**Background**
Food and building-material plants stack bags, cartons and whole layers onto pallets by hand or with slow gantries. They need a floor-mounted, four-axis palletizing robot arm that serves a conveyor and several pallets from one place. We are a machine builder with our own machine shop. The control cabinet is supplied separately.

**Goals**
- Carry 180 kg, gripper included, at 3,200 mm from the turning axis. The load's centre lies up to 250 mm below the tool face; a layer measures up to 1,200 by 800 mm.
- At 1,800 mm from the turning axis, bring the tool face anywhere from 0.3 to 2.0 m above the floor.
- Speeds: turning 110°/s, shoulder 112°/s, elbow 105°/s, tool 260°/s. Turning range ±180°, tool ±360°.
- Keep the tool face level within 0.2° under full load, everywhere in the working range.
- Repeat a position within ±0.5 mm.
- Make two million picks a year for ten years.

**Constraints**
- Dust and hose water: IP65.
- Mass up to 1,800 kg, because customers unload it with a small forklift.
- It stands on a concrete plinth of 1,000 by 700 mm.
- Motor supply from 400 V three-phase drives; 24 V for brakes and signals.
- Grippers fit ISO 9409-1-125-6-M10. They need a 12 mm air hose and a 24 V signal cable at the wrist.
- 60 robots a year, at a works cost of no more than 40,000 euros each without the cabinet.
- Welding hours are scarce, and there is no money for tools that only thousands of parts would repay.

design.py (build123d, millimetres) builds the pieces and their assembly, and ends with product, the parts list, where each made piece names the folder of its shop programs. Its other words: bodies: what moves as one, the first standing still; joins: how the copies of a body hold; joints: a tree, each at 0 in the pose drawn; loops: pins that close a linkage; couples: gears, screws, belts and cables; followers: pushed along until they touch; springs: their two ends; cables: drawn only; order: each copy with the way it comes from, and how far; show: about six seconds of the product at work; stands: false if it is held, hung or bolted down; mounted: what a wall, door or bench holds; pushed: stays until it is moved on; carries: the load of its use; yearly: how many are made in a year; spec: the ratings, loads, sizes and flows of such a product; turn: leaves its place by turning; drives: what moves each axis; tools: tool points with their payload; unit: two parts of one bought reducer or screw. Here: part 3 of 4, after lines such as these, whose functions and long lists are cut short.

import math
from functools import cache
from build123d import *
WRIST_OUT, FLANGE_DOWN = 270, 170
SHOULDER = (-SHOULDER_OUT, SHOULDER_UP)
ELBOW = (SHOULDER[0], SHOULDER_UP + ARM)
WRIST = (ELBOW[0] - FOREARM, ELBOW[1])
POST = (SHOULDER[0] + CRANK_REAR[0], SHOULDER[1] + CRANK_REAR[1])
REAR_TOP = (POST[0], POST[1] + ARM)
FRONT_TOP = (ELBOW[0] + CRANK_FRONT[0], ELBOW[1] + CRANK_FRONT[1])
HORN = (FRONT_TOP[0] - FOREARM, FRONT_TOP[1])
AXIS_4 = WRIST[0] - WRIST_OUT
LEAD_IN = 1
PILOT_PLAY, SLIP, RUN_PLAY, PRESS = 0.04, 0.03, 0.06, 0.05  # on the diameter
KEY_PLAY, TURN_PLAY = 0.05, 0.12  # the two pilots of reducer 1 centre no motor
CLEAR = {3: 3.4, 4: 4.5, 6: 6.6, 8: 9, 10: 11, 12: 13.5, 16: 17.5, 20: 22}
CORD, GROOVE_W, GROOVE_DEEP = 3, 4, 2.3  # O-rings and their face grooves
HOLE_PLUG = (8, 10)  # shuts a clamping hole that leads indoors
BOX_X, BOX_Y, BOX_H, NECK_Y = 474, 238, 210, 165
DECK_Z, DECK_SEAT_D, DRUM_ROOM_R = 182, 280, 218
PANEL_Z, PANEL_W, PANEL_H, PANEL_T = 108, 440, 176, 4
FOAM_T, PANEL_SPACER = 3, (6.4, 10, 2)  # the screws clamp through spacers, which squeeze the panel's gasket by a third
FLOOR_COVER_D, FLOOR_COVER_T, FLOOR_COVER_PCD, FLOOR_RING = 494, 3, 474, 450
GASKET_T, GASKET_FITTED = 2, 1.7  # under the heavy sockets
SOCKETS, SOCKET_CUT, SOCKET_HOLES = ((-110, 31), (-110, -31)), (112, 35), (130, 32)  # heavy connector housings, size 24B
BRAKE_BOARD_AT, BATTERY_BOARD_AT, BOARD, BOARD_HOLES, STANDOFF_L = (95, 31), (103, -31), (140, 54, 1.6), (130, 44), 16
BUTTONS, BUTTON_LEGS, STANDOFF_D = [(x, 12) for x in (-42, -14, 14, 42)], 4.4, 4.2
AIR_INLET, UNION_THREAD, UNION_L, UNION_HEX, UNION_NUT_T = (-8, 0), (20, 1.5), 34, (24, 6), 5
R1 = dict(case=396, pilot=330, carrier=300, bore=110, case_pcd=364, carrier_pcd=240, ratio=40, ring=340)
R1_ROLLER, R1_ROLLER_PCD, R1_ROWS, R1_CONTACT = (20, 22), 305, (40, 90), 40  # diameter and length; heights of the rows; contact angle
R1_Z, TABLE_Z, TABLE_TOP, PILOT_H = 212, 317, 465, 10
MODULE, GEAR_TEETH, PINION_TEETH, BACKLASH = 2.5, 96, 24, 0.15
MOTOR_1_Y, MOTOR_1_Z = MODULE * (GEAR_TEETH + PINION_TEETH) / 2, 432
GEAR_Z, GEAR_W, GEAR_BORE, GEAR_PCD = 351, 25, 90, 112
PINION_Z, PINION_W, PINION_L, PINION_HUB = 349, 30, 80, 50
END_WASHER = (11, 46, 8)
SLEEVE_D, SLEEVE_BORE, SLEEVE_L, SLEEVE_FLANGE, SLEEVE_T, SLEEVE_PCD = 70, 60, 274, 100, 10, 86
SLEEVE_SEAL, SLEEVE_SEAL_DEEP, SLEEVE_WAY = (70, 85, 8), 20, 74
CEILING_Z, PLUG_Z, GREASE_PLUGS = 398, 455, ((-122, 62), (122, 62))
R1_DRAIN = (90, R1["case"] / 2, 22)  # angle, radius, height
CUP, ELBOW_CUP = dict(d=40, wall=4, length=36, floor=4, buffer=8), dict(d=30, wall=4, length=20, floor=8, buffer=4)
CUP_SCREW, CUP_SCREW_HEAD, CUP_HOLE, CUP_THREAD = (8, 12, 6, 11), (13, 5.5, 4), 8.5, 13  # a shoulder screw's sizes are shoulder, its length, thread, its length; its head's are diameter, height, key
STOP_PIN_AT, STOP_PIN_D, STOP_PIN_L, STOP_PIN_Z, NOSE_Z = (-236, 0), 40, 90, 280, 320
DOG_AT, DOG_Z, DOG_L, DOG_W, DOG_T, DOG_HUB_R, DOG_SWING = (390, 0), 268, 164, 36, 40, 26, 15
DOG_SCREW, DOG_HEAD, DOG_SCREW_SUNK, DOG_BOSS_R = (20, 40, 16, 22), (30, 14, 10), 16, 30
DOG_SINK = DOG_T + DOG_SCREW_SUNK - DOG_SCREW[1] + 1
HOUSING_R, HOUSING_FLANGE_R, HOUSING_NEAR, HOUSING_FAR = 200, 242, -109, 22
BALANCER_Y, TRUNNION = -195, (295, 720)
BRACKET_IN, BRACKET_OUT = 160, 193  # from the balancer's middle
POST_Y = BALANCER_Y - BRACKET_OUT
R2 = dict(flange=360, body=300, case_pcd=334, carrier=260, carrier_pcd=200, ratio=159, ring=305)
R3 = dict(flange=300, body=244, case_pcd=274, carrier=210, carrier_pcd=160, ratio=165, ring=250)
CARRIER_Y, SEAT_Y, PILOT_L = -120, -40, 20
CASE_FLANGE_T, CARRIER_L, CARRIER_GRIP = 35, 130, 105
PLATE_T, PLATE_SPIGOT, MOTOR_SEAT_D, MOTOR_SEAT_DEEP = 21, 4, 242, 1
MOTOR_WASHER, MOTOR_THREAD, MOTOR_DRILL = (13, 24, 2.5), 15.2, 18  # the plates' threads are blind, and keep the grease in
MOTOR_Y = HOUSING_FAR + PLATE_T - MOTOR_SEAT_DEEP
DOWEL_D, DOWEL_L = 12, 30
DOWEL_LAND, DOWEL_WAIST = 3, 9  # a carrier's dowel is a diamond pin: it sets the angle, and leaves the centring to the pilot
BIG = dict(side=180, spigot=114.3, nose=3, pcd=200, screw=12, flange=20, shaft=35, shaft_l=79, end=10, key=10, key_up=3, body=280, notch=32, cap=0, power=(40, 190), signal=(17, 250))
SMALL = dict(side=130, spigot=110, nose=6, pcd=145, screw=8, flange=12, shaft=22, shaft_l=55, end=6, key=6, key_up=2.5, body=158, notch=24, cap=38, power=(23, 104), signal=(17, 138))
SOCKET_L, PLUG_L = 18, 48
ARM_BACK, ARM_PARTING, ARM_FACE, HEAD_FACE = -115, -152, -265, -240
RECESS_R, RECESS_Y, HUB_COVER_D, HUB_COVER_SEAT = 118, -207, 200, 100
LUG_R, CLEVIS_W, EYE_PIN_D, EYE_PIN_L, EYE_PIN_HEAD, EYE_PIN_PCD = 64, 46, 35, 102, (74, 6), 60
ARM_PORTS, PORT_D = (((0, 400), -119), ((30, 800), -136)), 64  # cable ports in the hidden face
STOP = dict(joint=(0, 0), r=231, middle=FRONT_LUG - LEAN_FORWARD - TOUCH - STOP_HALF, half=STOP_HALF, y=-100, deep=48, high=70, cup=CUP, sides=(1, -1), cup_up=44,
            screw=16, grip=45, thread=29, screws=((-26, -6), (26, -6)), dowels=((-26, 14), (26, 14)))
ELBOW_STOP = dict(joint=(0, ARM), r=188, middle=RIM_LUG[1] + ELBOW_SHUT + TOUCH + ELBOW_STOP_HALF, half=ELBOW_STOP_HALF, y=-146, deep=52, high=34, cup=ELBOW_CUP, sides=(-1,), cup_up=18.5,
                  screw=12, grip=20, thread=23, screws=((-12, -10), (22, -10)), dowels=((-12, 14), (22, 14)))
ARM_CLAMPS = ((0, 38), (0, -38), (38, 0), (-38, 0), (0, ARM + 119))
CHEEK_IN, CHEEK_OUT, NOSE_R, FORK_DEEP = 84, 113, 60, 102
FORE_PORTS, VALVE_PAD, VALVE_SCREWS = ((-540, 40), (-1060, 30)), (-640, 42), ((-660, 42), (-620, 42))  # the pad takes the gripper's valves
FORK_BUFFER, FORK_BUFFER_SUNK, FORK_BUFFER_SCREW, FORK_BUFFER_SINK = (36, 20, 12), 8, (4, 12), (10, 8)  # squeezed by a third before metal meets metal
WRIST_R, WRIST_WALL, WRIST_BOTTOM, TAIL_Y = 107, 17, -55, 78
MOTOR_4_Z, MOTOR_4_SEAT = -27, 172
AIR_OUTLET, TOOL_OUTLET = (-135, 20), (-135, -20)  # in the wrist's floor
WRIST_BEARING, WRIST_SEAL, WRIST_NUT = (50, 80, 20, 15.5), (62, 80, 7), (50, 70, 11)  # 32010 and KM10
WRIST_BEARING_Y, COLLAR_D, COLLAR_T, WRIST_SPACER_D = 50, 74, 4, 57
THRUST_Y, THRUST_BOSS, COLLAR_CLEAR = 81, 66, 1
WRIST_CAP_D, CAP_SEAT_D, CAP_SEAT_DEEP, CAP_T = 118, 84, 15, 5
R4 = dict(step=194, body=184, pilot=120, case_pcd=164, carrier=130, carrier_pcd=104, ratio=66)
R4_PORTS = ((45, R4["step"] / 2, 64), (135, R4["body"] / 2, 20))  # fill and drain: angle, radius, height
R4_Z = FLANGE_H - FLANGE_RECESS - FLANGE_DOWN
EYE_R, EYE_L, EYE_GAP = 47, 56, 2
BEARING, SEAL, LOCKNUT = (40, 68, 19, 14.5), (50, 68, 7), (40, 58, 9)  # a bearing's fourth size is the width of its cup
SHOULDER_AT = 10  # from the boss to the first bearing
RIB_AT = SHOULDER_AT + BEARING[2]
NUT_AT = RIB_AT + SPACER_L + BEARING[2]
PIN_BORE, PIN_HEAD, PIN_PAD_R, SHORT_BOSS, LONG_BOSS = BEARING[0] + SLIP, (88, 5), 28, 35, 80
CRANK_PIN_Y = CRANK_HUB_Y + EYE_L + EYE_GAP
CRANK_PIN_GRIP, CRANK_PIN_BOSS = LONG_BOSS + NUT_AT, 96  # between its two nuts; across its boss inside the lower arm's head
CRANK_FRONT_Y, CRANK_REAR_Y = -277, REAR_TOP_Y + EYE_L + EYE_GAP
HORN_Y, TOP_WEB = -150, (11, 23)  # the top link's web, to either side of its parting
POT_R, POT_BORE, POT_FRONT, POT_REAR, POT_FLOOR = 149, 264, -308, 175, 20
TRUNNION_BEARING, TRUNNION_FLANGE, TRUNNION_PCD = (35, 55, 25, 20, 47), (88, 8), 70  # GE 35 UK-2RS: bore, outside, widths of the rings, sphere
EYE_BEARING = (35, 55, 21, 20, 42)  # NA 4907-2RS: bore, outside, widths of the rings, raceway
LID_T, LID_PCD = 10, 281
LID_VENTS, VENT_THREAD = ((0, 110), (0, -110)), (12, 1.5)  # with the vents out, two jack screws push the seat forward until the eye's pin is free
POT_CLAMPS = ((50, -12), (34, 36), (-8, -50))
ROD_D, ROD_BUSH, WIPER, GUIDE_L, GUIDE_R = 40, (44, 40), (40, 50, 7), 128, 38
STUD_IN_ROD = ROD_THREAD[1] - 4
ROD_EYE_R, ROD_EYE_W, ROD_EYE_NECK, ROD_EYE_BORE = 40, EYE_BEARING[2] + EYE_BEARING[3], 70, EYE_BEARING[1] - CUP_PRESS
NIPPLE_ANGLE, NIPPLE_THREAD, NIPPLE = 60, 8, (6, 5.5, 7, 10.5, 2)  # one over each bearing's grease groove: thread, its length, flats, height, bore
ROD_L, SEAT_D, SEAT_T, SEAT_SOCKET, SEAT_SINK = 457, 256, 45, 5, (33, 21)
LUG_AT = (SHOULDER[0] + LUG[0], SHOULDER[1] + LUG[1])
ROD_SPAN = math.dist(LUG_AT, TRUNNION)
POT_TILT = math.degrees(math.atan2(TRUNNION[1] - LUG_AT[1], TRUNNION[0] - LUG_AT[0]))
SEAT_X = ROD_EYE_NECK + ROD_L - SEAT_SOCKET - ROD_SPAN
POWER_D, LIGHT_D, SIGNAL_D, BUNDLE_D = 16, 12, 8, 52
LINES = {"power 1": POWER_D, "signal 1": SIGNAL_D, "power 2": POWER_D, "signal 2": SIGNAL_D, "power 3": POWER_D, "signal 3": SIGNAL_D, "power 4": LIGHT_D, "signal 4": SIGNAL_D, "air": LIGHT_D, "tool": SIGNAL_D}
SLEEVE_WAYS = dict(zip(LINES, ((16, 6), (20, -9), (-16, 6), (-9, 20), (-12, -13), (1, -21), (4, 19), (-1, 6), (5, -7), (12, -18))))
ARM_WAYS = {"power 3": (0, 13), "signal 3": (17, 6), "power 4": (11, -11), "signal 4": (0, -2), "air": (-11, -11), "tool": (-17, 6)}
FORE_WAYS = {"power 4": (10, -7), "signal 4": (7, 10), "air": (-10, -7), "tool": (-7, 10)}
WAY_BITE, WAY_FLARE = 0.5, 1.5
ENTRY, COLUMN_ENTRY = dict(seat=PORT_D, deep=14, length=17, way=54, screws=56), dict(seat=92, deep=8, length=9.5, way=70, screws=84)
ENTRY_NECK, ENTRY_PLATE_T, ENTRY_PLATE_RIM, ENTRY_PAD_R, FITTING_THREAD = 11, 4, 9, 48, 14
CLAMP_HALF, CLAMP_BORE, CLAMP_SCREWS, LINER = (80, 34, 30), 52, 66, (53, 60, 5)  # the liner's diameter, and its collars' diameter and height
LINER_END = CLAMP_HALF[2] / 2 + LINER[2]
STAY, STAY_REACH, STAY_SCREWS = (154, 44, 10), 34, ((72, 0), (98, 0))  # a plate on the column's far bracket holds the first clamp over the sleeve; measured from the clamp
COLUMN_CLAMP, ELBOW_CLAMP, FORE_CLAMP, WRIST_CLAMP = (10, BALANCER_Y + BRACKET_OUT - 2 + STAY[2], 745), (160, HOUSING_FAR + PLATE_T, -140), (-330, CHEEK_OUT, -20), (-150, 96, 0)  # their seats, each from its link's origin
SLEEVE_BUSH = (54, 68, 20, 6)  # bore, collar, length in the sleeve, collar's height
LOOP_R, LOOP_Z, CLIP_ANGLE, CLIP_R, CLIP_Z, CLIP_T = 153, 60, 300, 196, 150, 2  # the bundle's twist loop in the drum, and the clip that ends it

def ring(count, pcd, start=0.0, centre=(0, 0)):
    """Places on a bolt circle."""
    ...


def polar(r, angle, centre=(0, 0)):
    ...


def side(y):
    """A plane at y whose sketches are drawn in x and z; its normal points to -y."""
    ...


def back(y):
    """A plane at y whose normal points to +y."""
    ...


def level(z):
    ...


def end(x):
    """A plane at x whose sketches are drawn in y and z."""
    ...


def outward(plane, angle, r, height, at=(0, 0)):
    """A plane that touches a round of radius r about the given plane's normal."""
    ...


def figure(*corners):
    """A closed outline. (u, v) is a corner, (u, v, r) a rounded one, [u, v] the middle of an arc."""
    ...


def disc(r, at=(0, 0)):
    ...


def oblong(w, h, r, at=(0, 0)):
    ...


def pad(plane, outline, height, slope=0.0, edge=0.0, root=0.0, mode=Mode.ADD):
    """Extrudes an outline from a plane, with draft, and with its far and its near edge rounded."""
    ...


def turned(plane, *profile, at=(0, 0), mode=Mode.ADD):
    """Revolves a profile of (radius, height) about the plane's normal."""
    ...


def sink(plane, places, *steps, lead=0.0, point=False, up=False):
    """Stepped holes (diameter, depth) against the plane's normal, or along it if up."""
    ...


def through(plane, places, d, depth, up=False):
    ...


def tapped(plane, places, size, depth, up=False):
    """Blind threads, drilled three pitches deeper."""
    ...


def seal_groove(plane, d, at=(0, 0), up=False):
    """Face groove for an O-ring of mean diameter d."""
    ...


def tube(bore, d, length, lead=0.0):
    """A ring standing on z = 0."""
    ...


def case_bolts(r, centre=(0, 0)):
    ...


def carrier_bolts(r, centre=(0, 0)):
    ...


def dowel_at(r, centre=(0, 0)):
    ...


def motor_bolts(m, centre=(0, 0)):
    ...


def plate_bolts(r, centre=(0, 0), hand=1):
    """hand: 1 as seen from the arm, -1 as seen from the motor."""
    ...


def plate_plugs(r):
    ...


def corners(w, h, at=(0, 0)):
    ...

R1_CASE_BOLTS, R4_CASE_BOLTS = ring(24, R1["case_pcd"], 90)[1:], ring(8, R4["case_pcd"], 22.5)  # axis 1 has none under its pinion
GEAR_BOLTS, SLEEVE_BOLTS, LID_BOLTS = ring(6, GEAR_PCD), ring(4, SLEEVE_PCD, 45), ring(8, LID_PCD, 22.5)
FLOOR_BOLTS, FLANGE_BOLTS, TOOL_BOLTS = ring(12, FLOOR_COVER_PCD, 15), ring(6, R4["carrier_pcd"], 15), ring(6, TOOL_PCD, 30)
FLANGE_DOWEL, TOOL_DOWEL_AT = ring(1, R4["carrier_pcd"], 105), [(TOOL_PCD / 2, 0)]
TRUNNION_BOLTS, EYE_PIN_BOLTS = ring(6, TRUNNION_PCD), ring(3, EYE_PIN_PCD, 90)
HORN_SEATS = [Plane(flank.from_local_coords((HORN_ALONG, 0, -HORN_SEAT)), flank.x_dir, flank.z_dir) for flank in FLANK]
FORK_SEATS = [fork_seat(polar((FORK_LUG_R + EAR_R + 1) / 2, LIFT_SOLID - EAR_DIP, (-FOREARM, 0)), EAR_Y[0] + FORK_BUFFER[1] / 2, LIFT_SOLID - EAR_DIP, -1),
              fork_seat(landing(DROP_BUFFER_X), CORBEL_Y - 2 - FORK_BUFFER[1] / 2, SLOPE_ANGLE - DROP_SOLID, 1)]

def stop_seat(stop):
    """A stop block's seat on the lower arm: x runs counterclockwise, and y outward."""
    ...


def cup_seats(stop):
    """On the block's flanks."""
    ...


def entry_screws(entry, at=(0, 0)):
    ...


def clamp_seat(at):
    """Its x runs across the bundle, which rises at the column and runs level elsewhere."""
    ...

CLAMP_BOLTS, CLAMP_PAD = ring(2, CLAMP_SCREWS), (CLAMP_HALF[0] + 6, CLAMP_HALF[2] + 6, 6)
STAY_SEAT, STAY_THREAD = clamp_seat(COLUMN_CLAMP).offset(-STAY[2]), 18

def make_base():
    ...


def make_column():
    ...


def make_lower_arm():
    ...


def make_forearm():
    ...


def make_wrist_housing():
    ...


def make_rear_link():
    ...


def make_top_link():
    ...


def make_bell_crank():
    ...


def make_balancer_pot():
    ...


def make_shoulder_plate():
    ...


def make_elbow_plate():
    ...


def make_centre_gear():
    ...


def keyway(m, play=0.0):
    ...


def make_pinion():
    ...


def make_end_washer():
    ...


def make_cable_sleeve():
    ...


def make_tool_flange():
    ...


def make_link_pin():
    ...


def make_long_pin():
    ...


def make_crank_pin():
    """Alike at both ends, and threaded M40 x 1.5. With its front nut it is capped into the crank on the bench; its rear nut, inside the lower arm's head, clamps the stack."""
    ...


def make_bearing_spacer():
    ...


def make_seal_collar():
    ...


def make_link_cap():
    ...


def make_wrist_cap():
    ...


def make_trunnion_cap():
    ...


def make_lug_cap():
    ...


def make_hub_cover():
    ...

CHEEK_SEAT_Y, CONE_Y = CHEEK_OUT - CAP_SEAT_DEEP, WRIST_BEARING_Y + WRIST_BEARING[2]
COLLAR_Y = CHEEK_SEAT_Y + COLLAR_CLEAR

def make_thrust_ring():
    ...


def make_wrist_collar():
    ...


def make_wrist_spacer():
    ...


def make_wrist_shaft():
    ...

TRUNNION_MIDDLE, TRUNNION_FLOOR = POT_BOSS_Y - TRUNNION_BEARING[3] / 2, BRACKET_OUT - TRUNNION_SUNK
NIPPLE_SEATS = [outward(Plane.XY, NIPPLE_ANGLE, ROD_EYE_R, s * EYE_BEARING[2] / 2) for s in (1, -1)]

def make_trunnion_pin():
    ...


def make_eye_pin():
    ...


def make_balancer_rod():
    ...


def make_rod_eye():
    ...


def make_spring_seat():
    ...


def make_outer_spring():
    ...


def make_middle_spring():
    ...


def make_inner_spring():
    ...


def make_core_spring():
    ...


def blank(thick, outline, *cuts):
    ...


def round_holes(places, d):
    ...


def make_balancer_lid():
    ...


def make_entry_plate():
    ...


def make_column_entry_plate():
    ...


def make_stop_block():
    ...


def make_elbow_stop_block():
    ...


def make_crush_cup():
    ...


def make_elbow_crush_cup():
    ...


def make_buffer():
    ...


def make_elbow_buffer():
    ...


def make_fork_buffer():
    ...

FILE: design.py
def dog_outline():
    r, neck = DOG_W / 2, -math.sqrt(DOG_HUB_R ** 2 - DOG_W ** 2 / 4)
    return figure((-DOG_L, r), [-DOG_L - r, 0], (-DOG_L, -r), (neck, -r, 12), [DOG_HUB_R, 0], (neck, r, 12))


def make_stop_dog():
    with BuildPart() as p:
        pad(Plane.XY, dog_outline(), DOG_T)
        sink(Plane.XY, [(0, 0)], (DOG_SCREW[0] + RUN_PLAY, DOG_T), lead=LEAD_IN, up=True)
        through(level(DOG_T), [(0, 0)], DOG_HEAD[0] + 2, DOG_SINK)
    return p.part


def make_clamp_stay():
    """z = 0 lies on the column's far bracket."""
    return blank(STAY[2], oblong(*STAY[:2], 6, (STAY_REACH, 0)), *round_holes(STAY_SCREWS, CLEAR[8]), *round_holes(CLAMP_BOLTS, 6))


def clamp_outline():
    w, h, r = CLAMP_HALF[0] / 2, CLAMP_HALF[1], CLAMP_BORE / 2
    return figure((-w, -h, 2), (w, -h, 2), (w, 0, 1), (r, 0, 1), [0, -r], (-r, 0, 1), (-w, 0, 1))


def make_cable_clamp():
    """One of two halves that close on each other round a liner; the bundle runs along z."""
    with BuildPart() as p:
        pad(level(-CLAMP_HALF[2] / 2), clamp_outline(), CLAMP_HALF[2])
        through(side(0), CLAMP_BOLTS, CLEAR[6], CLAMP_HALF[1], up=True)
    return p.part


# ================================================================ bought parts, to their catalogue sizes
def motor_housing(m):
    """z = 0 is the flange's face; the sockets point to +x."""
    with BuildPart() as p:
        h, n, room = m["side"] / 2, m["notch"], m["side"] / 2 - m["notch"]
        ribs = [s * (room - 6 - 6 * k) for k in range(4 if m is BIG else 2) for s in (1, -1)]
        flank = [(h, -room), *[c for y in sorted(ribs) for c in ((h, y - 1.5), (h - 3, y - 1.5), (h - 3, y + 1.5), (h, y + 1.5))], (h, room), (room + 8, room), (room, room + 8)]
        pad(Plane.XY, oblong(m["side"], m["side"], m["side"] / 9 + 8 * (m is SMALL)), m["flange"])
        pad(level(m["flange"]), figure(*[c for k in range(4) for x, y in flank for c in [((x, y), (-y, x), (-x, -y), (y, -x))[k]]]), m["body"] - m["flange"])
        pad(Plane.XY, disc(m["spigot"] / 2), -m["nose"])
        if m["cap"]:
            pad(level(m["body"]), disc(38), m["cap"], edge=4)
        for d, z in (m["power"], m["signal"]):
            pad(end(h - 4), disc(d / 2, (0, z)), 4 + SOCKET_L)
        through(Plane.XY, motor_bolts(m), CLEAR[m["screw"]], m["flange"], up=True)
        sink(level(-10), [(0, 0)], (m["shaft"] + 5.2, 30), (2 * room + 8, m["body"] - 23), (56, m["body"] + m["cap"] + 5), up=True)
    return p.part


def stack(m):
    """Where the motor's iron begins and ends, and its bore."""
    return 30, m["body"] - 80, m["side"] / 2 - 10


def motor_stator(m):
    with BuildPart() as p:
        z0, z1, bore = stack(m)
        r = m["side"] / 2 - m["notch"] + 4
        turned(Plane.XY, (bore / 2 + 4, z0 - 8), (r - 5, z0 - 8), (r - 5, z0), (r, z0), (r, z1), (r - 5, z1), (r - 5, z1 + 8), (bore / 2 + 4, z1 + 8), (bore / 2 + 4, z1), (bore / 2, z1), (bore / 2, z0), (bore / 2 + 4, z0))
    return p.part


def motor_rotor(m):
    with BuildPart() as p:
        z0, z1, bore = stack(m)
        r, tip, tail = m["shaft"] / 2, -m["shaft_l"], m["body"] + m["cap"] - 10
        turned(Plane.XY, (0, tip), (r - 1, tip), (r, tip + 1), (r, -3), (r + 2.5, -3), (r + 2.5, z0), (bore / 2 - 1, z0), (bore / 2 - 1, z1), (r, z1), (r, m["body"] - 36), (5, m["body"] - 36), (5, tail), (0, tail))
        pad(level(tip + 3), keyway(m), m["shaft_l"] - 19)
        tapped(level(tip), [(0, 0)], m["end"], 2 * m["end"] + 2, up=True)
    return p.part


def motor_brake(m):
    with BuildPart() as p:
        r = m["side"] / 2 - m["notch"] + 4
        turned(level(m["body"] - 66), (m["shaft"] / 2 + 0.1, 0), (r, 0), (r, 33), (m["shaft"] / 2 + 0.1, 33))
    return p.part


def motor_encoder(m):
    with BuildPart() as p:
        turned(level(m["body"] + m["cap"] - 30), (5.1, 0), (28, 0), (28, 22), (5.1, 22))
    return p.part


def plug(d):
    """A keyed round plug whose nut is screwed onto a socket of diameter d; the cable leaves along +z."""
    with BuildPart() as p:
        r = d / 2
        turned(Plane.XY, (r, -12), (r + 3, -12), (r + 3, 8), (r + 1, 10), (r + 1, PLUG_L - 12), (8, PLUG_L - 6), (8, PLUG_L), (0, PLUG_L), (0, 0), (r, 0))
    return p.part


def main_bearing(r, play=0.0):
    """A reducer's pair of angular-contact bearings, as one rib on its carrier; with play, its race in the case."""
    a, b = r["carrier"] / 2 - 1, r["carrier"] / 2 + 8 + play
    turned(Plane.XY, (a, 30 - play), (b, 30 - play), (b, 60 + play), (a, 60 + play), mode=Mode.SUBTRACT if play else Mode.ADD)


def roller_rows(play=0.0):
    """The main bearing of axis 1, each row of rollers as one ring on the carrier; with play, its races in the case."""
    d, length = (size / 2 + play for size in R1_ROLLER)
    for z, way in zip(R1_ROWS, (1, -1)):
        section = [polar(b * length, 90 + way * R1_CONTACT, polar(a * d, way * R1_CONTACT, (R1_ROLLER_PCD / 2, z))) for a, b in ((-1, -1), (1, -1), (1, 1), (-1, 1))]
        turned(Plane.XY, *section, mode=Mode.SUBTRACT if play else Mode.ADD)


def reducer_case(r):
    """z = 0 is the carrier's output face."""
    with BuildPart() as p:
        bore, body, rim, seat = r["carrier"] / 2 + 0.1, r["body"] / 2, r["flange"] / 2, SEAT_Y - CARRIER_Y
        turned(Plane.XY, (bore, 10), (body - 1, 10), (body, 11), (body, seat), (rim, seat), (rim, seat + CASE_FLANGE_T), (body, seat + CASE_FLANGE_T), (body, CARRIER_L), (bore, CARRIER_L))
        main_bearing(r, 0.1)
        seal_groove(level(seat), r["ring"] + CORD, up=True)
        through(level(seat), case_bolts(r), CLEAR[12], CASE_FLANGE_T, up=True)
    return p.part


def reducer_carrier(r):
    with BuildPart() as p:
        tube(0, r["carrier"], CARRIER_L, LEAD_IN)
        main_bearing(r)
        sink(level(CARRIER_L), [(0, 0)], (56.2, 85))
        sink(level(CARRIER_L), carrier_bolts(r), (26, CARRIER_L - CARRIER_GRIP), (CLEAR[16], CARRIER_L))
        sink(Plane.XY, dowel_at(r), (DOWEL_D, DOWEL_L / 2), point=True, up=True)
    return p.part


INPUT_GRIP = {10: 10, 6: 15}  # between the screw's head and the shaft's end


def input_gear(m, d, z0, face):
    """A reducer's input gear on the shaft of a motor whose flange lies at face."""
    with BuildPart() as p:
        z1, deep, size = face - 7, m["shaft_l"] - 7, m["end"]
        pad(level(z0), disc(d / 2), z1 - z0)
        sink(level(z0), [(0, 0)], (1.8 * size, z1 - deep - INPUT_GRIP[size] - z0), (CLEAR[size], z1 - z0), up=True)
        sink(level(z1), [(0, 0)], (m["shaft"] + SLIP, deep), lead=LEAD_IN)
        pad(level(z1), keyway(m, KEY_PLAY), -deep, mode=Mode.SUBTRACT)
    return p.part


def grease_port(port, carrier):
    sink(outward(Plane.XY, *port), [(0, 0)], (10, 13), (5, port[1] - carrier / 2 + 1))


def turn_case():
    with BuildPart() as p:
        bore, r, pilot, top = R1["carrier"] / 2 + 0.1, R1["case"] / 2, R1["pilot"] / 2, TABLE_Z - R1_Z
        turned(Plane.XY, (bore, 14), (r - 2, 14), (r, 16), (r, top), (pilot, top), (pilot, top + PILOT_H - 1), (pilot - 1, top + PILOT_H), (bore, top + PILOT_H))
        roller_rows(0.1)
        seal_groove(level(top), R1["ring"] + CORD)
        sink(level(14), R1_CASE_BOLTS, (20, 19), (CLEAR[12], top - 14), up=True)
        grease_port(R1_DRAIN, R1["carrier"])
    return p.part


def turn_carrier():
    with BuildPart() as p:
        tube(SLEEVE_D + 0.2, R1["carrier"], TABLE_Z - R1_Z + PILOT_H, LEAD_IN)
        roller_rows()
        sink(level(TABLE_Z - R1_Z + PILOT_H), [(0, 0)], (R1["bore"] + 0.2, 60), (R1["bore"] + 30.2, 90))
        through(Plane.XY, [(0, 0)], SLEEVE_D + 2 * GROOVE_DEEP, GROOVE_W, up=True)
        tapped(Plane.XY, carrier_bolts(R1), 16, 30, up=True)
        sink(Plane.XY, dowel_at(R1), (DOWEL_D, DOWEL_L / 2), point=True, up=True)
    return p.part


def turn_input():
    with BuildPart() as p:
        r, top = R1["bore"] / 2, GEAR_Z - R1_Z
        turned(Plane.XY, (39, 25.1), (r + 15, 25.1), (r + 15, 54.9), (r, 54.9), (r, top - 22), (66, top - 22), (66, top), (GEAR_BORE / 2, top), (GEAR_BORE / 2, top + 8), (39, top + 8))
        through(level(top), GEAR_BOLTS, 8, 22)
    return p.part


R4_TOP = WRIST_BOTTOM - R4_Z


def flange_case():
    with BuildPart() as p:
        bore, body, step, pilot = R4["carrier"] / 2 + 0.1, R4["body"] / 2, R4["step"] / 2, R4["pilot"] / 2
        turned(Plane.XY, (bore, 9), (body, 9), (body, 47), (step - 1, 47), (step, 48), (step, R4_TOP), (pilot, R4_TOP), (pilot, R4_TOP + 7), (pilot - 1, R4_TOP + 8), (22, R4_TOP + 8), (22, 68.2), (bore, 68.2))
        main_bearing(R4, 0.1)
        sink(level(9), R4_CASE_BOLTS, (14, 12), (CLEAR[8], R4_TOP - 9), up=True)
        for port in R4_PORTS:
            grease_port(port, R4["carrier"])
    return p.part


def flange_carrier():
    with BuildPart() as p:
        tube(0, R4["carrier"], 68, LEAD_IN)
        main_bearing(R4)
        sink(level(68), [(0, 0)], (38.2, 43))
        tapped(Plane.XY, FLANGE_BOLTS, 10, 19, up=True)
        sink(Plane.XY, FLANGE_DOWEL, (DOWEL_D, DOWEL_L / 2), point=True, up=True)
    return p.part


def bearing_ring(size, outer):
    """Cup, or cone with its rollers, of a tapered roller bearing; the cone's wide side is on z = 0."""
    with BuildPart() as p:
        a, b, w, c = size[0] / 2, size[1] / 2, size[2], size[3]
        wide, narrow = b - 2.5, b - 6.5
        turned(Plane.XY, *(((wide + 0.1, w - c), (b, w - c, 0.5), (b, w, 1), (narrow + 0.1, w)) if outer else ((a, 0, 1), (a + 7, 0), (wide, w - c), (narrow, w), (a, w, 0.5))))
    return p.part


def spherical_ring(outer):
    """A ring of the trunnion's spherical plain bearing, whose middle lies on z = 0."""
    with BuildPart() as p:
        bore, d, inner_w, outer_w, ball = TRUNNION_BEARING
        r, h, seat = (ball / 2 + 0.03, outer_w / 2, d / 2) if outer else (ball / 2, inner_w / 2, bore / 2)
        lip = math.sqrt(r ** 2 - h ** 2)
        turned(Plane.XY, (seat, -h, 0.6), (lip, -h), [r, 0], (lip, h), (seat, h, 0.6))
    return p.part


def needle_ring(outer):
    """The inner ring of the eye's needle bearing, or its outer ring with needles and seals; the middle lies on z = 0."""
    with BuildPart() as p:
        bore, d, inner_w, outer_w, race = EYE_BEARING
        a, b, h = (race / 2 + 0.02, d / 2, outer_w / 2) if outer else (bore / 2, race / 2, inner_w / 2)
        turned(Plane.XY, (a, -h, 0.6), (b, -h, 0.6), (b, h, 0.6), (a, h, 0.6))
    return p.part


def lip_seal(bore, d, w):
    with BuildPart() as p:
        a, b = bore / 2, d / 2
        turned(Plane.XY, (a, 0), (b, 0), (b, w), (b - 2, w), (b - 2, 2), (a + 2, 2), (a + 2, w - 1), (a, w - 1))
    return p.part


def locknut(bore, d, w):
    with BuildPart() as p:
        tube(bore, d, w, LEAD_IN)
        with PolarLocations(d / 2, 4):
            Box(5, 6, 2 * w, mode=Mode.SUBTRACT)
    return p.part


def o_ring(bore):
    with BuildPart() as p:
        Torus((bore + CORD) / 2, CORD / 2)
    return p.part


def screw(d, length, head=None):
    """ISO 4762, or with the head given as diameter, height and key."""
    with BuildPart() as p:
        across, high, key = head or ({3: 5.5, 4: 7, 6: 10, 8: 13, 10: 16}.get(d, 1.5 * d), d, {3: 2.5, 4: 3, 6: 5, 8: 6, 10: 8, 12: 10, 16: 14, 20: 17}[d])
        top = [(across / 2, 0.15 * high), (0.62 * key, high)] if head else [(across / 2, 0.9 * high), (0.44 * across, high)]
        turned(Plane.XY, (0, -length), (d / 2 - 0.4, -length), (d / 2, 0.4 - length), (d / 2, 0), (across / 2, 0), *top, (0, high))
        pad(level(high), figure(*ring(6, key / math.cos(math.pi / 6))), -0.55 * high, mode=Mode.SUBTRACT)
    return p.part


def set_screw(d, length):
    with BuildPart() as p:
        pad(Plane.XY, disc(d / 2), -length)
        pad(Plane.XY, figure(*ring(6, 0.58 * d)), -0.4 * d, mode=Mode.SUBTRACT)
    return p.part


def shoulder_screw(sizes, head):
    """ISO 7379; z = 0 is the shoulder's end."""
    with BuildPart() as p:
        (d, length, size, thread), (across, high, key) = sizes, head
        r, top = across / 2, length + high
        turned(Plane.XY, (0, -thread), (size / 2 - 0.5, -thread), (size / 2, 0.5 - thread), (size / 2, 0), (d / 2, 0), (d / 2, length), (r, length), (r, top - 0.5), (r - 0.5, top), (0, top))
        pad(level(top), figure(*ring(6, key / math.cos(math.pi / 6))), -0.55 * high, mode=Mode.SUBTRACT)
    return p.part


def fitting(size, length, flats, high, bore, bore_deep=None):
    """A hexagon on z = 0 with a threaded shank below it: vent, hose union, tool socket or, without the shank, nut."""
    with BuildPart() as p:
        pad(Plane.XY, figure(*ring(6, flats / math.cos(math.pi / 6))), high)
        if length:
            pad(Plane.XY, disc(size / 2), -length)
        through(level(high), [(0, 0)], bore, bore_deep or high + length)
    return p.part


def sleeve_bush():
    with BuildPart() as p:
        (bore, collar, length, high), r = SLEEVE_BUSH, SLEEVE_BORE / 2
        turned(Plane.XY, (bore / 2, -high, 5), (collar / 2, -high, 1), (collar / 2, 0), (r, 0), (r, length - 1), (r - 1, length), (bore / 2, length, 1))
    return p.part


def harness_clip():
    """z = 0 is the face of the tab; the loop lies toward -x."""
    with BuildPart() as p:
        r = BUNDLE_D / 2 + 5
        pad(side(10), disc(r, (LOOP_R - CLIP_R, -r)), 20)
        pad(Plane.XY, oblong(CLIP_R - LOOP_R + 10, 20, 1, ((LOOP_R - CLIP_R + 10) / 2, 0)), -CLIP_T)
        through(side(10), [(LOOP_R - CLIP_R, -r)], BUNDLE_D, 20, up=True)
        through(Plane.XY, [(0, 0)], 8.4, CLIP_T)
    return p.part


def rod(bore, d, length, lead=0.0):
    with BuildPart() as p:
        tube(bore, d, length, lead)
    return p.part


def diamond_pin():
    """Its round shank lies below z = 0, and its head's two lands face along y."""
    with BuildPart() as p:
        r, head, end_z = DOWEL_D / 2, (DOWEL_D - RUN_PLAY) / 2, DOWEL_L / 2
        turned(Plane.XY, (0, -end_z), (r - 1, -end_z), (r, 1 - end_z), (r, 0), (head, 0), (head, end_z - 1), (head - 1, end_z), (0, end_z))
        for s in (1, -1):
            pad(Plane.XY, figure((s * DOWEL_WAIST / 2, 0), (s * DOWEL_LAND / 2, r), (s * DOWEL_D, r), (s * DOWEL_D, -r), (s * DOWEL_LAND / 2, -r)), end_z, mode=Mode.SUBTRACT)
    return p.part


def stud(d, length):
    with BuildPart() as p:
        pad(Plane.XY, disc(d / 2), -length)
    return p.part


def standoff():
    with BuildPart() as p:
        tube(0, STANDOFF_D, STANDOFF_L)
        through(level(STANDOFF_L), [(0, 0)], 3, 6.5)
    return p.part


def earth_lug():
    with BuildPart() as p:
        pad(Plane.XY, oblong(30, 15, 7, (-7, 0)), 2)
        pad(end(-34), disc(3.5, (0, 3.5)), 16)
        through(level(2), [(0, 0)], 8.4, 2)
    return p.part


SOCKET_FLANGE = oblong(140, 43, 4)


def socket_gasket():
    return blank(GASKET_T, SOCKET_FLANGE, oblong(*SOCKET_CUT, 3), *round_holes(corners(*SOCKET_HOLES), CLEAR[4]))


def heavy_socket():
    with BuildPart() as p:
        pad(Plane.XY, SOCKET_FLANGE, 5)
        pad(level(5), oblong(120, 43, 5), 23)
        pad(level(28), oblong(112, 35, 3), -14, mode=Mode.SUBTRACT)
        pad(level(14), oblong(104, 27, 2), 10)
        pad(Plane.XY, oblong(104, 33, 2), -22 - GASKET_FITTED)
        through(Plane.XY, corners(*SOCKET_HOLES), CLEAR[4], 5, up=True)
        for x in (-35, 35):  # lugs of the locking levers
            pad(side(27), disc(3, (x, 18)), 54)
    return p.part


def button():
    with BuildPart() as p:
        turned(Plane.XY, (0, -14), (4.75, -14), (4.75, -PANEL_T), (3.5, -PANEL_T), (3.5, 3), (2, 3), (2, 8), (0, 8))
        for s in (1, -1):
            pad(level(-14), oblong(1.6, 0.6, 0.1, (s * BUTTON_LEGS / 2, 0)), -5.1)
    return p.part


def button_nut():
    with BuildPart() as p:
        pad(Plane.XY, figure(*ring(6, 11.5)), 2)
        through(level(2), [(0, 0)], 7, 2)
    return p.part


def grommet(ways, *profile):
    """Split rubber with an outside of (radius, height), and a way for each line, flared at both ends."""
    with BuildPart() as p:
        low, high = profile[0][1], profile[-1][1]
        turned(Plane.XY, (0, low), *profile, (0, high))
        for line, at in ways.items():
            r = (LINES[line] - WAY_BITE) / 2
            turned(Plane.XY, (0, low), (r + WAY_FLARE, low), (r, low + 3 * WAY_FLARE), (r, high - 3 * WAY_FLARE), (r + WAY_FLARE, high), (0, high), at=at, mode=Mode.SUBTRACT)
    return p.part


def cable_entry(ways, entry):
    """z = 0 is the face of its port; the rubber is larger than its seat."""
    r, neck, floor = (entry["seat"] + WAY_BITE) / 2, entry["way"] / 2 - 0.5, -entry["deep"]
    return grommet(ways, (r, floor), (r, floor + entry["length"]), (neck, floor + entry["length"]), (neck, ENTRY_NECK))


def cable_liner(ways):
    r, collar, inner = LINER[0] / 2, LINER[1] / 2, CLAMP_HALF[2] / 2
    return grommet(ways, (collar, -LINER_END), (collar, -inner), (r, -inner), (r, inner), (collar, inner), (collar, LINER_END))


# ================================================================ places
FLIP = Rot(180, 0, 0)


def about(point, y=0):
    return Location((point[0], y, point[1]))


def facing(point, y, way):
    """On the axis through point, at y, with z toward way * y."""
    return about(point) * (back(y) if way > 0 else side(y)).location


def spread(frame, places, z=0.0, flip=False):
    return [frame * Pos(x, y, z) * (FLIP if flip else Location()) for x, y in places]


def carried(frame, *stations):
    """Frames along a bundle's middle, from (body, place, heading); each is turned no more than the bend asks."""
    frames = []
    for body, at, heading in stations:
        ahead = Vector(heading).normalized()
        bend = frame.z_dir.cross(ahead)
        frame = Plane(at, frame.x_dir.rotate(Axis((0, 0, 0), bend), frame.z_dir.get_angle(ahead)) if bend.length > 1e-6 else frame.x_dir, ahead)
        frames.append((body, frame))
    return frames


def clamped(body, clamp, way):
    """Where a bundle enters and leaves a clamp's liner."""
    return [(body, clamp.position + Vector(way) * s * LINER_END, way) for s in (-1, 1)]


def entered(body, port, way):
    """Where a bundle passes an entry: inward if way is -1."""
    return [(body, (port * Pos(0, 0, z)).position, (0, way, 0)) for z in (-ENTRY["deep"], ENTRY_NECK)][::way]


def on_bundle(frames, place):
    """The place, turned about its z as the bundle lies there."""
    near = min((frame for _, frame in frames), key=lambda frame: (frame.origin - place.position).length)
    way = Plane(place).z_dir
    return Plane(place.position, near.x_dir * near.z_dir.dot(way), way).location


FLOOR = Location()
JOINT_2, JOINT_3 = facing(SHOULDER, CARRIER_Y, 1), facing(ELBOW, CARRIER_Y, 1)
ARM_JOINTS = ((JOINT_2, R2), (JOINT_3, R3))
JOINT_4 = Location((AXIS_4, 0, WRIST[1] + R4_Z))
PLATE_Z, MOTOR_Z = HOUSING_FAR - CARRIER_Y, MOTOR_Y - CARRIER_Y
QUARTER, HALF, HALF_TOOTH = Rot(0, 0, 90), Rot(0, 0, 180), Rot(0, 0, 180 / PINION_TEETH)
MOTORS = [Location((0, MOTOR_1_Y, MOTOR_1_Z)), JOINT_2 * Pos(0, 0, MOTOR_Z) * QUARTER, JOINT_3 * Pos(0, 0, MOTOR_Z) * HALF]
MOTOR_4 = Location((AXIS_4, 0, WRIST[1] + MOTOR_4_Z)) * QUARTER
TOOL = Location((AXIS_4, 0, WRIST[1] - FLANGE_DOWN))
# z runs from the boss into the eye: post, crank's rear arm, crank's front arm, horn, crank's hub
PIVOTS = [facing(POST, POST_Y + SHORT_BOSS, 1), facing(REAR_TOP, CRANK_REAR_Y, -1), facing(FRONT_TOP, CRANK_FRONT_Y + SHORT_BOSS, 1), facing(HORN, HORN_Y, -1), facing(ELBOW, CRANK_PIN_Y, -1)]
PIVOT_BEARINGS = [f * place for f in PIVOTS for place in (Pos(0, 0, SHOULDER_AT), Pos(0, 0, NUT_AT) * FLIP)]
WRIST_SIDES = [facing(WRIST, 0, way) for way in (-1, 1)]

TRUNNION_SIDES = [facing(TRUNNION, BALANCER_Y, way) for way in (-1, 1)]
POT = about(TRUNNION, BALANCER_Y) * Rot(0, -POT_TILT, 0)
POT_AXIS = POT * end(0).location
LUG_AXIS = facing(LUG_AT, BALANCER_Y, -1)
PANEL = Location((0, 0, PANEL_Z)) * end(BOX_X + 1 + PANEL_SPACER[2]).location
EYE_PIN = facing(LUG_AT, ARM_FACE + CAP_SEAT_DEEP, -1)
ROD_EYE = POT * Pos(-ROD_SPAN, 0, 0) * Rot(90, 0, 0)
HATCH_SEAT = PANEL * Pos(*BATTERY_BOARD_AT, PANEL_T + PANEL_SPACER[2])
BOARD_SEATS = [PANEL * Pos(*BRAKE_BOARD_AT, PANEL_T), HATCH_SEAT * Pos(0, 0, PANEL_T)]  # the outer faces that hold their standoffs
BLOCKS = [(about(SHOULDER) * stop_seat(stop).location, stop) for stop in (STOP, ELBOW_STOP)]
CUP_SEATS = [*(BLOCKS[0][0] * seat.location for seat in cup_seats(STOP)), *(seat.location for seat in HORN_SEATS), BLOCKS[1][0] * cup_seats(ELBOW_STOP)[0].location]
FORK_BUFFERS = [about(ELBOW) * seat.location for seat in FORK_SEATS]
OUTLETS = [Location((WRIST[0] + x, y, WRIST[1] + WRIST_BOTTOM + 1)) * FLIP for x, y in (AIR_OUTLET, TOOL_OUTLET)]
CLIP = Rot(0, 0, CLIP_ANGLE) * Pos(CLIP_R, 0, CLIP_Z)
PORTS = [*(about(SHOULDER) * facing(at, y, 1) for at, y in ARM_PORTS), *(about(ELBOW) * facing(at, CHEEK_OUT, 1) for at in FORE_PORTS)]
CLAMP_SEATS = [link * clamp_seat(at).location for link, at in ((FLOOR, COLUMN_CLAMP), (about(ELBOW), ELBOW_CLAMP), (about(ELBOW), FORE_CLAMP), (about(WRIST), WRIST_CLAMP))]
CLAMPS = [seat * Pos(0, 0, CLAMP_HALF[1]) * Rot(90, 0, 0) for seat in CLAMP_SEATS]
X, Y, Z, AHEAD = [1, 0, 0], [0, 1, 0], [0, 0, 1], [-1, 0, 0]
# The bundle's middle, from the column's clamp to the wrist's.
SHOULDER_LOOP = [("column", (20, 125, 1080), (0.1, 0.3, 1)), ("lower arm", (-70, 90, 1380), (-1, -0.8, 0)), ("lower arm", (-250, 0, 1200), (-0.6, -0.4, -1))]
IN_THE_ARM = [("lower arm", (-300, -187, 1142), (0, -1, 1)), ("lower arm", (-298, -209, 1196), Z), ("lower arm", (-272, -218, 1452), Z), ("lower arm", (-270, -198, 1500), (0, 1, 1))]
ELBOW_LOOP = [("lower arm", (-170, 60, 1480), (0.8, 1, -0.2)), ("forearm", (125, 280, 1680), (0.1, 0.1, 1)), ("forearm", (10, 140, 1870), (-1, -1, 0.3))]
UNDER_MOTOR, TO_THE_PORT = [("forearm", (-380, 100, 1900), (-1, 0.2, 0.3))], [("forearm", (-785, 200, 2030), (-1, -0.2, 0.5))]
IN_THE_FOREARM = [("forearm", (-920, 10, 2064), AHEAD), ("forearm", (-1280, 10, 2052), AHEAD)]
WRIST_LOOP = [("forearm", (-1460, 330, 2020), (-1, 0.2, -0.2)), ("wrist", (-1640, 205, 2015), (-0.7, -1, 0))]
ARM_BUNDLE = carried(Plane((0, 0, 0), Y, Z), *clamped("column", CLAMPS[0], Z), *SHOULDER_LOOP, *entered("lower arm", PORTS[0], -1), *IN_THE_ARM, *entered("lower arm", PORTS[1], 1), *ELBOW_LOOP, *clamped("forearm", CLAMPS[1], AHEAD))
FORE_BUNDLE = carried(ARM_BUNDLE[-1][1], *UNDER_MOTOR, *clamped("forearm", CLAMPS[2], AHEAD), *TO_THE_PORT, *entered("forearm", PORTS[2], -1), *IN_THE_FOREARM, *entered("forearm", PORTS[3], 1), *WRIST_LOOP, *clamped("wrist", CLAMPS[3], AHEAD))
ON_FLOOR = GROOVE_DEEP - CORD / 2  # an O-ring's middle lies so far inside its groove
O_RINGS = {"Shoulder": 370, "Elbow": 310, "Motor": 125, "Wrist": 127, "Wrist motor": SMALL["spigot"], "Turn case": R1["ring"], "Shoulder case": R2["ring"], "Elbow case": R3["ring"], "Sleeve": SLEEVE_D, "Floor": FLOOR_RING}


def socket(motor, m, kind):
    return motor * end(m["side"] / 2 + SOCKET_L).location * Pos(0, m[kind][1])


if __name__ == "__main__":
    copies = lambda places, piece: [place * piece for place in places]
    motor_places = [MOTORS[0] * HALF_TOOTH, *MOTORS[1:]]
    assembly = Compound(children=[
        FLOOR * make_base(),  # Base-1
        FLOOR * make_column(),  # Column-1
        about(SHOULDER) * make_lower_arm(),  # Lower arm-1
        about(ELBOW) * make_forearm(),  # Forearm-1
        about(WRIST) * make_wrist_housing(),  # Wrist housing-1
        about(ELBOW) * make_bell_crank(),  # Bell crank-1
        about(POST) * make_rear_link(),  # Rear link-1
        about(FRONT_TOP) * make_top_link(),  # Top link-1
        TOOL * make_tool_flange(),  # Tool flange-1
        Pos(0, 0, R1_Z) * turn_case(),  # Turn reducer case-1
        Pos(0, 0, R1_Z) * turn_carrier(),  # Turn reducer carrier-1
        Pos(0, 0, R1_Z) * turn_input(),  # Turn reducer input-1
        Pos(0, 0, TABLE_Z - ON_FLOOR) * o_ring(R1["ring"]),  # Turn case O-ring-1
        Pos(0, 0, R1_Z + GROOVE_W / 2) * o_ring(SLEEVE_D),  # Sleeve O-ring-1
        Pos(0, 0, GEAR_Z) * make_centre_gear(),  # Centre gear-1
        Pos(0, MOTOR_1_Y, PINION_Z) * HALF_TOOTH * make_pinion(),  # Pinion-1
        Pos(0, MOTOR_1_Y, PINION_Z - END_WASHER[2]) * make_end_washer(),  # End washer-1
        *copies([Pos(0, MOTOR_1_Y, PINION_Z - END_WASHER[2]) * FLIP, *(f * Pos(0, 0, -BIG["shaft_l"] - INPUT_GRIP[10]) * FLIP for f in MOTORS[1:])], screw(10, 25)),  # Shaft screw
        MOTOR_4 * Pos(0, 0, -SMALL["shaft_l"] - INPUT_GRIP[6]) * FLIP * screw(6, 25),  # Wrist shaft screw-1
        Pos(0, 0, DECK_Z) * make_cable_sleeve(),  # Cable sleeve-1
        Pos(0, 0, DECK_Z - SLEEVE_T) * sleeve_bush(),  # Sleeve bush-1
        CLIP * harness_clip(),  # Harness clip-1
        CLIP * Pos(0, 0, -CLIP_T) * FLIP * screw(8, 16),  # Clip screw-1
        Pos(*STOP_PIN_AT, STOP_PIN_Z) * rod(0, STOP_PIN_D, STOP_PIN_L, 1),  # Stop pin-1
        Pos(*DOG_AT, DOG_Z) * make_stop_dog(),  # Stop dog-1
        Pos(*DOG_AT, DOG_Z - DOG_SCREW_SUNK) * shoulder_screw(DOG_SCREW, DOG_HEAD),  # Dog screw-1
        Pos(0, 0, TABLE_TOP - SLEEVE_SEAL_DEEP + SLEEVE_SEAL[2]) * FLIP * lip_seal(*SLEEVE_SEAL),  # Sleeve seal-1
        Pos(0, 0, TABLE_TOP) * cable_entry(SLEEVE_WAYS, COLUMN_ENTRY),  # Column cable entry-1
        Pos(0, 0, TABLE_TOP) * make_column_entry_plate(),  # Column entry plate-1
        *copies(spread(FLOOR, GEAR_BOLTS, GEAR_Z + GEAR_W), screw(8, 40)),  # Gear screw
        *copies(spread(FLOOR, R1_CASE_BOLTS, R1_Z + 33, True), screw(12, 90)),  # Turntable screw
        *copies(spread(FLOOR, carrier_bolts(R1), DECK_Z, True), screw(16, 55)),  # Base screw
        *copies(spread(FLOOR, SLEEVE_BOLTS, DECK_Z - SLEEVE_T, True), screw(6, 20)),  # Sleeve screw
        JOINT_2 * reducer_case(R2),  # Shoulder reducer case-1
        JOINT_2 * reducer_carrier(R2),  # Shoulder reducer carrier-1
        JOINT_2 * QUARTER * input_gear(BIG, 56, 45.2, MOTOR_Z),  # Shoulder reducer input-1
        JOINT_2 * Pos(0, 0, PLATE_Z) * make_shoulder_plate(),  # Shoulder plate-1
        JOINT_2 * Pos(0, 0, PLATE_Z - ON_FLOOR) * o_ring(O_RINGS["Shoulder"]),  # Shoulder O-ring-1
        JOINT_2 * Pos(0, 0, SEAT_Y - CARRIER_Y + ON_FLOOR) * o_ring(R2["ring"]),  # Shoulder case O-ring-1
        JOINT_3 * reducer_case(R3),  # Elbow reducer case-1
        JOINT_3 * reducer_carrier(R3),  # Elbow reducer carrier-1
        JOINT_3 * HALF * input_gear(BIG, 56, 45.2, MOTOR_Z),  # Elbow reducer input-1
        JOINT_3 * Pos(0, 0, PLATE_Z) * make_elbow_plate(),  # Elbow plate-1
        JOINT_3 * Pos(0, 0, PLATE_Z - ON_FLOOR) * o_ring(O_RINGS["Elbow"]),  # Elbow O-ring-1
        JOINT_3 * Pos(0, 0, SEAT_Y - CARRIER_Y + ON_FLOOR) * o_ring(R3["ring"]),  # Elbow case O-ring-1
        *copies([c for f, r in ARM_JOINTS for c in spread(f, case_bolts(r), SEAT_Y - CARRIER_Y + CASE_FLANGE_T)], screw(12, 60)),  # Case screw
        *copies([c for f, r in ARM_JOINTS for c in spread(f, carrier_bolts(r), CARRIER_GRIP)], screw(16, 130)),  # Carrier screw
        *copies([c for f, r in ARM_JOINTS for c in spread(f, plate_bolts(r, hand=-1), PLATE_Z + PLATE_T)], screw(8, 35)),  # Plate screw
        *copies([f * Pos(x, y) * Rot(0, 0, math.degrees(math.atan2(y, x))) for f, [(x, y)] in ((Pos(0, 0, R1_Z), dowel_at(R1)), (JOINT_2, dowel_at(R2)), (JOINT_3, dowel_at(R3)), (JOINT_4, FLANGE_DOWEL))], diamond_pin()),  # Dowel
        *copies([*spread(FLOOR, GREASE_PLUGS, PLUG_Z), *(c for f, r in ARM_JOINTS for c in spread(f, plate_plugs(r), PLATE_Z + PLATE_T)),
                 *(JOINT_4 * outward(Plane.XY, *port).location for port in R4_PORTS), Pos(0, 0, R1_Z) * outward(Plane.XY, *R1_DRAIN).location], set_screw(10, 10)),  # Grease plug
        *copies([*(facing((ELBOW[0], SHOULDER[1] + ARM_CLAMPS[4][1]), y, way) for y, way in ((ARM_BACK, 1), (HEAD_FACE, -1))), *spread(POT_AXIS, POT_CLAMPS, POT_FRONT, True)], set_screw(*HOLE_PLUG)),  # Hole plug
        *copies(MOTORS, motor_housing(BIG)),  # Motor housing
        *copies(MOTORS, motor_stator(BIG)),  # Motor stator
        *copies(motor_places, motor_rotor(BIG)),  # Motor rotor
        *copies(MOTORS, motor_brake(BIG)),  # Motor brake
        *copies(MOTORS, motor_encoder(BIG)),  # Motor encoder
        *copies([f * Pos(0, 0, -ON_FLOOR) for f in MOTORS], o_ring(O_RINGS["Motor"])),  # Motor O-ring
        *copies([c for f in MOTORS for c in spread(f, motor_bolts(BIG), BIG["flange"])], rod(*MOTOR_WASHER)),  # Motor washer
        *copies(spread(MOTORS[0], motor_bolts(BIG), BIG["flange"] + MOTOR_WASHER[2]), screw(12, 40)),  # Turn motor screw
        *copies([c for f in MOTORS[1:] for c in spread(f, motor_bolts(BIG), BIG["flange"] + MOTOR_WASHER[2])], screw(12, 35)),  # Motor screw
        *copies([socket(f, BIG, "power") for f in MOTORS], plug(BIG["power"][0])),  # Power plug
        *copies([*(socket(f, BIG, "signal") for f in MOTORS), socket(MOTOR_4, SMALL, "signal")], plug(BIG["signal"][0])),  # Encoder plug
        socket(MOTOR_4, SMALL, "power") * plug(SMALL["power"][0]),  # Wrist power plug-1
        MOTOR_4 * motor_housing(SMALL),  # Wrist motor housing-1
        MOTOR_4 * motor_stator(SMALL),  # Wrist motor stator-1
        MOTOR_4 * motor_rotor(SMALL),  # Wrist motor rotor-1
        MOTOR_4 * motor_brake(SMALL),  # Wrist motor brake-1
        MOTOR_4 * motor_encoder(SMALL),  # Wrist motor encoder-1
        *copies(spread(MOTOR_4, motor_bolts(SMALL), SMALL["flange"]), screw(8, 25)),  # Wrist motor screw
        JOINT_4 * flange_case(),  # Wrist reducer case-1
        JOINT_4 * flange_carrier(),  # Wrist reducer carrier-1
        JOINT_4 * QUARTER * input_gear(SMALL, 38, 25.2, MOTOR_4_Z - R4_Z),  # Wrist reducer input-1
        JOINT_4 * Pos(0, 0, R4_TOP + ON_FLOOR) * o_ring(O_RINGS["Wrist"]),  # Wrist O-ring-1
        MOTOR_4 * Pos(0, 0, -ON_FLOOR) * o_ring(SMALL["spigot"]),  # Wrist motor O-ring-1
        *copies(spread(JOINT_4, R4_CASE_BOLTS, 21, True), screw(8, 70)),  # Wrist case screw
        *copies(spread(TOOL, FLANGE_BOLTS, 13, True), screw(10, 40)),  # Flange screw
        *copies([PANEL * Pos(*AIR_INLET, PANEL_T), OUTLETS[0]], fitting(UNION_THREAD[0], UNION_L, *UNION_HEX, LIGHT_D)),  # Air union
        PANEL * Pos(*AIR_INLET) * FLIP * fitting(0, 0, UNION_HEX[0], UNION_NUT_T, UNION_THREAD[0]),  # Union nut-1
        OUTLETS[1] * fitting(UNION_THREAD[0], UNION_L, *UNION_HEX, 12, 14),  # Tool socket-1
        *copies(PIVOTS[:3], make_link_pin()),  # Link pin
        PIVOTS[3] * make_long_pin(),  # Long pin-1
        PIVOTS[4] * Pos(0, 0, NUT_AT - CRANK_PIN_GRIP / 2) * make_crank_pin(),  # Crank pin-1
        *copies(PIVOT_BEARINGS, bearing_ring(BEARING, False)),  # Pivot cone
        *copies(PIVOT_BEARINGS, bearing_ring(BEARING, True)),  # Pivot cup
        *copies([f * Pos(0, 0, RIB_AT) for f in PIVOTS], make_bearing_spacer()),  # Bearing spacer
        *copies(PIVOTS, make_seal_collar()),  # Seal collar
        *copies([f * Pos(0, 0, EYE_GAP) for f in PIVOTS], lip_seal(*SEAL)),  # Pivot seal
        *copies([*(f * Pos(0, 0, NUT_AT) for f in PIVOTS), PIVOTS[4] * Pos(0, 0, -LONG_BOSS) * FLIP], locknut(*LOCKNUT)),  # Pivot locknut
        *copies([f * Pos(0, 0, EYE_GAP + EYE_L) for f in PIVOTS], make_link_cap()),  # Link cap
        WRIST_SIDES[1] * Pos(0, 0, -CHEEK_SEAT_Y) * make_wrist_shaft(),  # Wrist shaft-1
        WRIST_SIDES[1] * Pos(0, 0, COLLAR_Y + COLLAR_T) * locknut(*WRIST_NUT),  # Wrist locknut-1
        *copies([f * Pos(0, 0, CONE_Y) * FLIP for f in WRIST_SIDES], bearing_ring(WRIST_BEARING, False)),  # Wrist cone
        *copies([f * Pos(0, 0, CONE_Y) * FLIP for f in WRIST_SIDES], bearing_ring(WRIST_BEARING, True)),  # Wrist cup
        WRIST_SIDES[1] * Pos(0, 0, -WRIST_BEARING_Y) * make_wrist_spacer(),  # Wrist spacer-1
        *copies([f * Pos(0, 0, TAIL_Y) * FLIP for f in WRIST_SIDES], lip_seal(*WRIST_SEAL)),  # Wrist seal
        WRIST_SIDES[1] * Pos(0, 0, -THRUST_Y) * make_thrust_ring(),  # Thrust ring-1
        WRIST_SIDES[1] * Pos(0, 0, COLLAR_Y) * make_wrist_collar(),  # Wrist collar-1
        *copies([f * Pos(0, 0, CHEEK_OUT) for f in WRIST_SIDES], make_wrist_cap()),  # Wrist cap
        facing(SHOULDER, RECESS_Y + CAP_T, -1) * make_hub_cover(),  # Hub cover-1
        POT * make_balancer_pot(),  # Balancer pot-1
        POT_AXIS * Pos(0, 0, POT_REAR) * make_balancer_lid(),  # Balancer lid-1
        *copies(spread(POT_AXIS, LID_BOLTS, POT_REAR + LID_T), screw(8, 25, (14, 4.4, 5))),  # Lid screw
        *copies(spread(POT_AXIS, LID_VENTS, POT_REAR + LID_T), fitting(VENT_THREAD[0], LID_T - 2, 17, 7, 5)),  # Lid vent
        *copies([POT_AXIS * Pos(0, 0, POT_FRONT + x) for x in (WIPER[2] + 1, GUIDE_L - ROD_BUSH[1])], rod(ROD_D + 0.1, *ROD_BUSH, 0.5)),  # Rod bush
        POT_AXIS * Pos(0, 0, POT_FRONT) * lip_seal(*WIPER),  # Rod wiper-1
        POT_AXIS * Pos(0, 0, POT_FRONT + POT_FLOOR) * make_outer_spring(),  # Outer spring-1
        POT_AXIS * Pos(0, 0, POT_FRONT + POT_FLOOR) * make_middle_spring(),  # Middle spring-1
        POT_AXIS * Pos(0, 0, POT_FRONT + POT_FLOOR) * make_inner_spring(),  # Inner spring-1
        POT_AXIS * Pos(0, 0, POT_FRONT + POT_FLOOR) * make_core_spring(),  # Core spring-1
        POT_AXIS * Pos(0, 0, ROD_EYE_NECK - ROD_SPAN) * make_balancer_rod(),  # Balancer rod-1
        POT_AXIS * Pos(0, 0, SEAT_X) * make_spring_seat(),  # Spring seat-1
        POT_AXIS * Pos(0, 0, SEAT_X + SEAT_T - SEAT_SINK[1]) * screw(20, 50),  # Seat screw-1
        POT_AXIS * Pos(0, 0, ROD_EYE_NECK - ROD_SPAN + STUD_IN_ROD) * stud(20, 55),  # Rod stud-1
        ROD_EYE * make_rod_eye(),  # Rod eye-1
        *copies([ROD_EYE * seat.location for seat in NIPPLE_SEATS], fitting(*NIPPLE)),  # Grease nipple
        *copies(spread(LUG_AXIS, [(0, 0)], EYE_BEARING[2] / 2) + spread(LUG_AXIS, [(0, 0)], -EYE_BEARING[2] / 2), needle_ring(False)),  # Eye bearing inner
        *copies(spread(LUG_AXIS, [(0, 0)], EYE_BEARING[2] / 2) + spread(LUG_AXIS, [(0, 0)], -EYE_BEARING[2] / 2), needle_ring(True)),  # Eye bearing outer
        EYE_PIN * make_eye_pin(),  # Eye pin-1
        *copies(spread(EYE_PIN, EYE_PIN_BOLTS, EYE_PIN_HEAD[1]), screw(6, 20)),  # Eye pin screw
        facing(LUG_AT, ARM_FACE, -1) * make_lug_cap(),  # Lug cap-1
        *copies([f * Pos(0, 0, TRUNNION_FLOOR) for f in TRUNNION_SIDES], make_trunnion_pin()),  # Trunnion pin
        *copies([c for f in TRUNNION_SIDES for c in spread(f, TRUNNION_BOLTS, TRUNNION_FLOOR + TRUNNION_FLANGE[1])], screw(8, 25)),  # Trunnion screw
        *copies([f * Pos(0, 0, TRUNNION_MIDDLE) for f in TRUNNION_SIDES], spherical_ring(False)),  # Trunnion bearing inner
        *copies([f * Pos(0, 0, TRUNNION_MIDDLE) for f in TRUNNION_SIDES], spherical_ring(True)),  # Trunnion bearing outer
        *copies([f * Pos(0, 0, BRACKET_OUT) for f in TRUNNION_SIDES], make_trunnion_cap()),  # Trunnion cap
        BLOCKS[0][0] * make_stop_block(),  # Stop block-1
        BLOCKS[1][0] * make_elbow_stop_block(),  # Elbow stop block-1
        *copies([c for f, stop in BLOCKS for c in spread(f, stop["dowels"], -DOWEL_L / 2)], rod(0, DOWEL_D, DOWEL_L, 1)),  # Stop dowel
        *copies(spread(BLOCKS[0][0], STOP["screws"], STOP["grip"]), screw(16, 70)),  # Stop screw
        *copies(spread(BLOCKS[1][0], ELBOW_STOP["screws"], ELBOW_STOP["grip"]), screw(12, 40)),  # Elbow stop screw
        *copies(CUP_SEATS[:4], make_buffer()),  # Buffer
        *copies([f * Pos(0, 0, CUP["buffer"]) for f in CUP_SEATS[:4]], make_crush_cup()),  # Crush cup
        CUP_SEATS[4] * make_elbow_buffer(),  # Elbow buffer-1
        CUP_SEATS[4] * Pos(0, 0, ELBOW_CUP["buffer"]) * make_elbow_crush_cup(),  # Elbow crush cup-1
        *copies(CUP_SEATS, shoulder_screw(CUP_SCREW, CUP_SCREW_HEAD)),  # Cup screw
        *copies(FORK_BUFFERS, make_fork_buffer()),  # Fork buffer
        *copies([f * Pos(0, 0, FORK_BUFFER[2] - FORK_BUFFER_SINK[1]) for f in FORK_BUFFERS], screw(*FORK_BUFFER_SCREW, (7.6, 2.2, 2.5))),  # Buffer screw
        *copies([on_bundle(ARM_BUNDLE, f) for f in PORTS[:2]], cable_entry(ARM_WAYS, ENTRY)),  # Arm cable entry
        *copies([on_bundle(FORE_BUNDLE, f) for f in PORTS[2:]], cable_entry(FORE_WAYS, ENTRY)),  # Forearm cable entry
        *copies(PORTS, make_entry_plate()),  # Entry plate
        *copies([c for f, entry in ((Pos(0, 0, TABLE_TOP), COLUMN_ENTRY), *((f, ENTRY) for f in PORTS)) for c in spread(f, entry_screws(entry), ENTRY_PLATE_T)], screw(6, 16, (10.5, 3.3, 4))),  # Entry screw

        STAY_SEAT.location * make_clamp_stay(),  # Clamp stay-1
        *copies(spread(STAY_SEAT.location, STAY_SCREWS, STAY[2]), screw(8, 25)),  # Stay screw
        *copies([f * turn for f in CLAMPS for turn in (FLOOR, HALF)], make_cable_clamp()),  # Cable clamp
        *copies([c for f in CLAMP_SEATS for c in spread(f, CLAMP_BOLTS, 2 * CLAMP_HALF[1])], screw(6, 80)),  # Clamp screw
        *copies([on_bundle(ARM_BUNDLE, f) for f in CLAMPS[:2]], cable_liner(ARM_WAYS)),  # Arm cable liner
        *copies([on_bundle(FORE_BUNDLE, f) for f in CLAMPS[2:]], cable_liner(FORE_WAYS)),  # Forearm cable liner
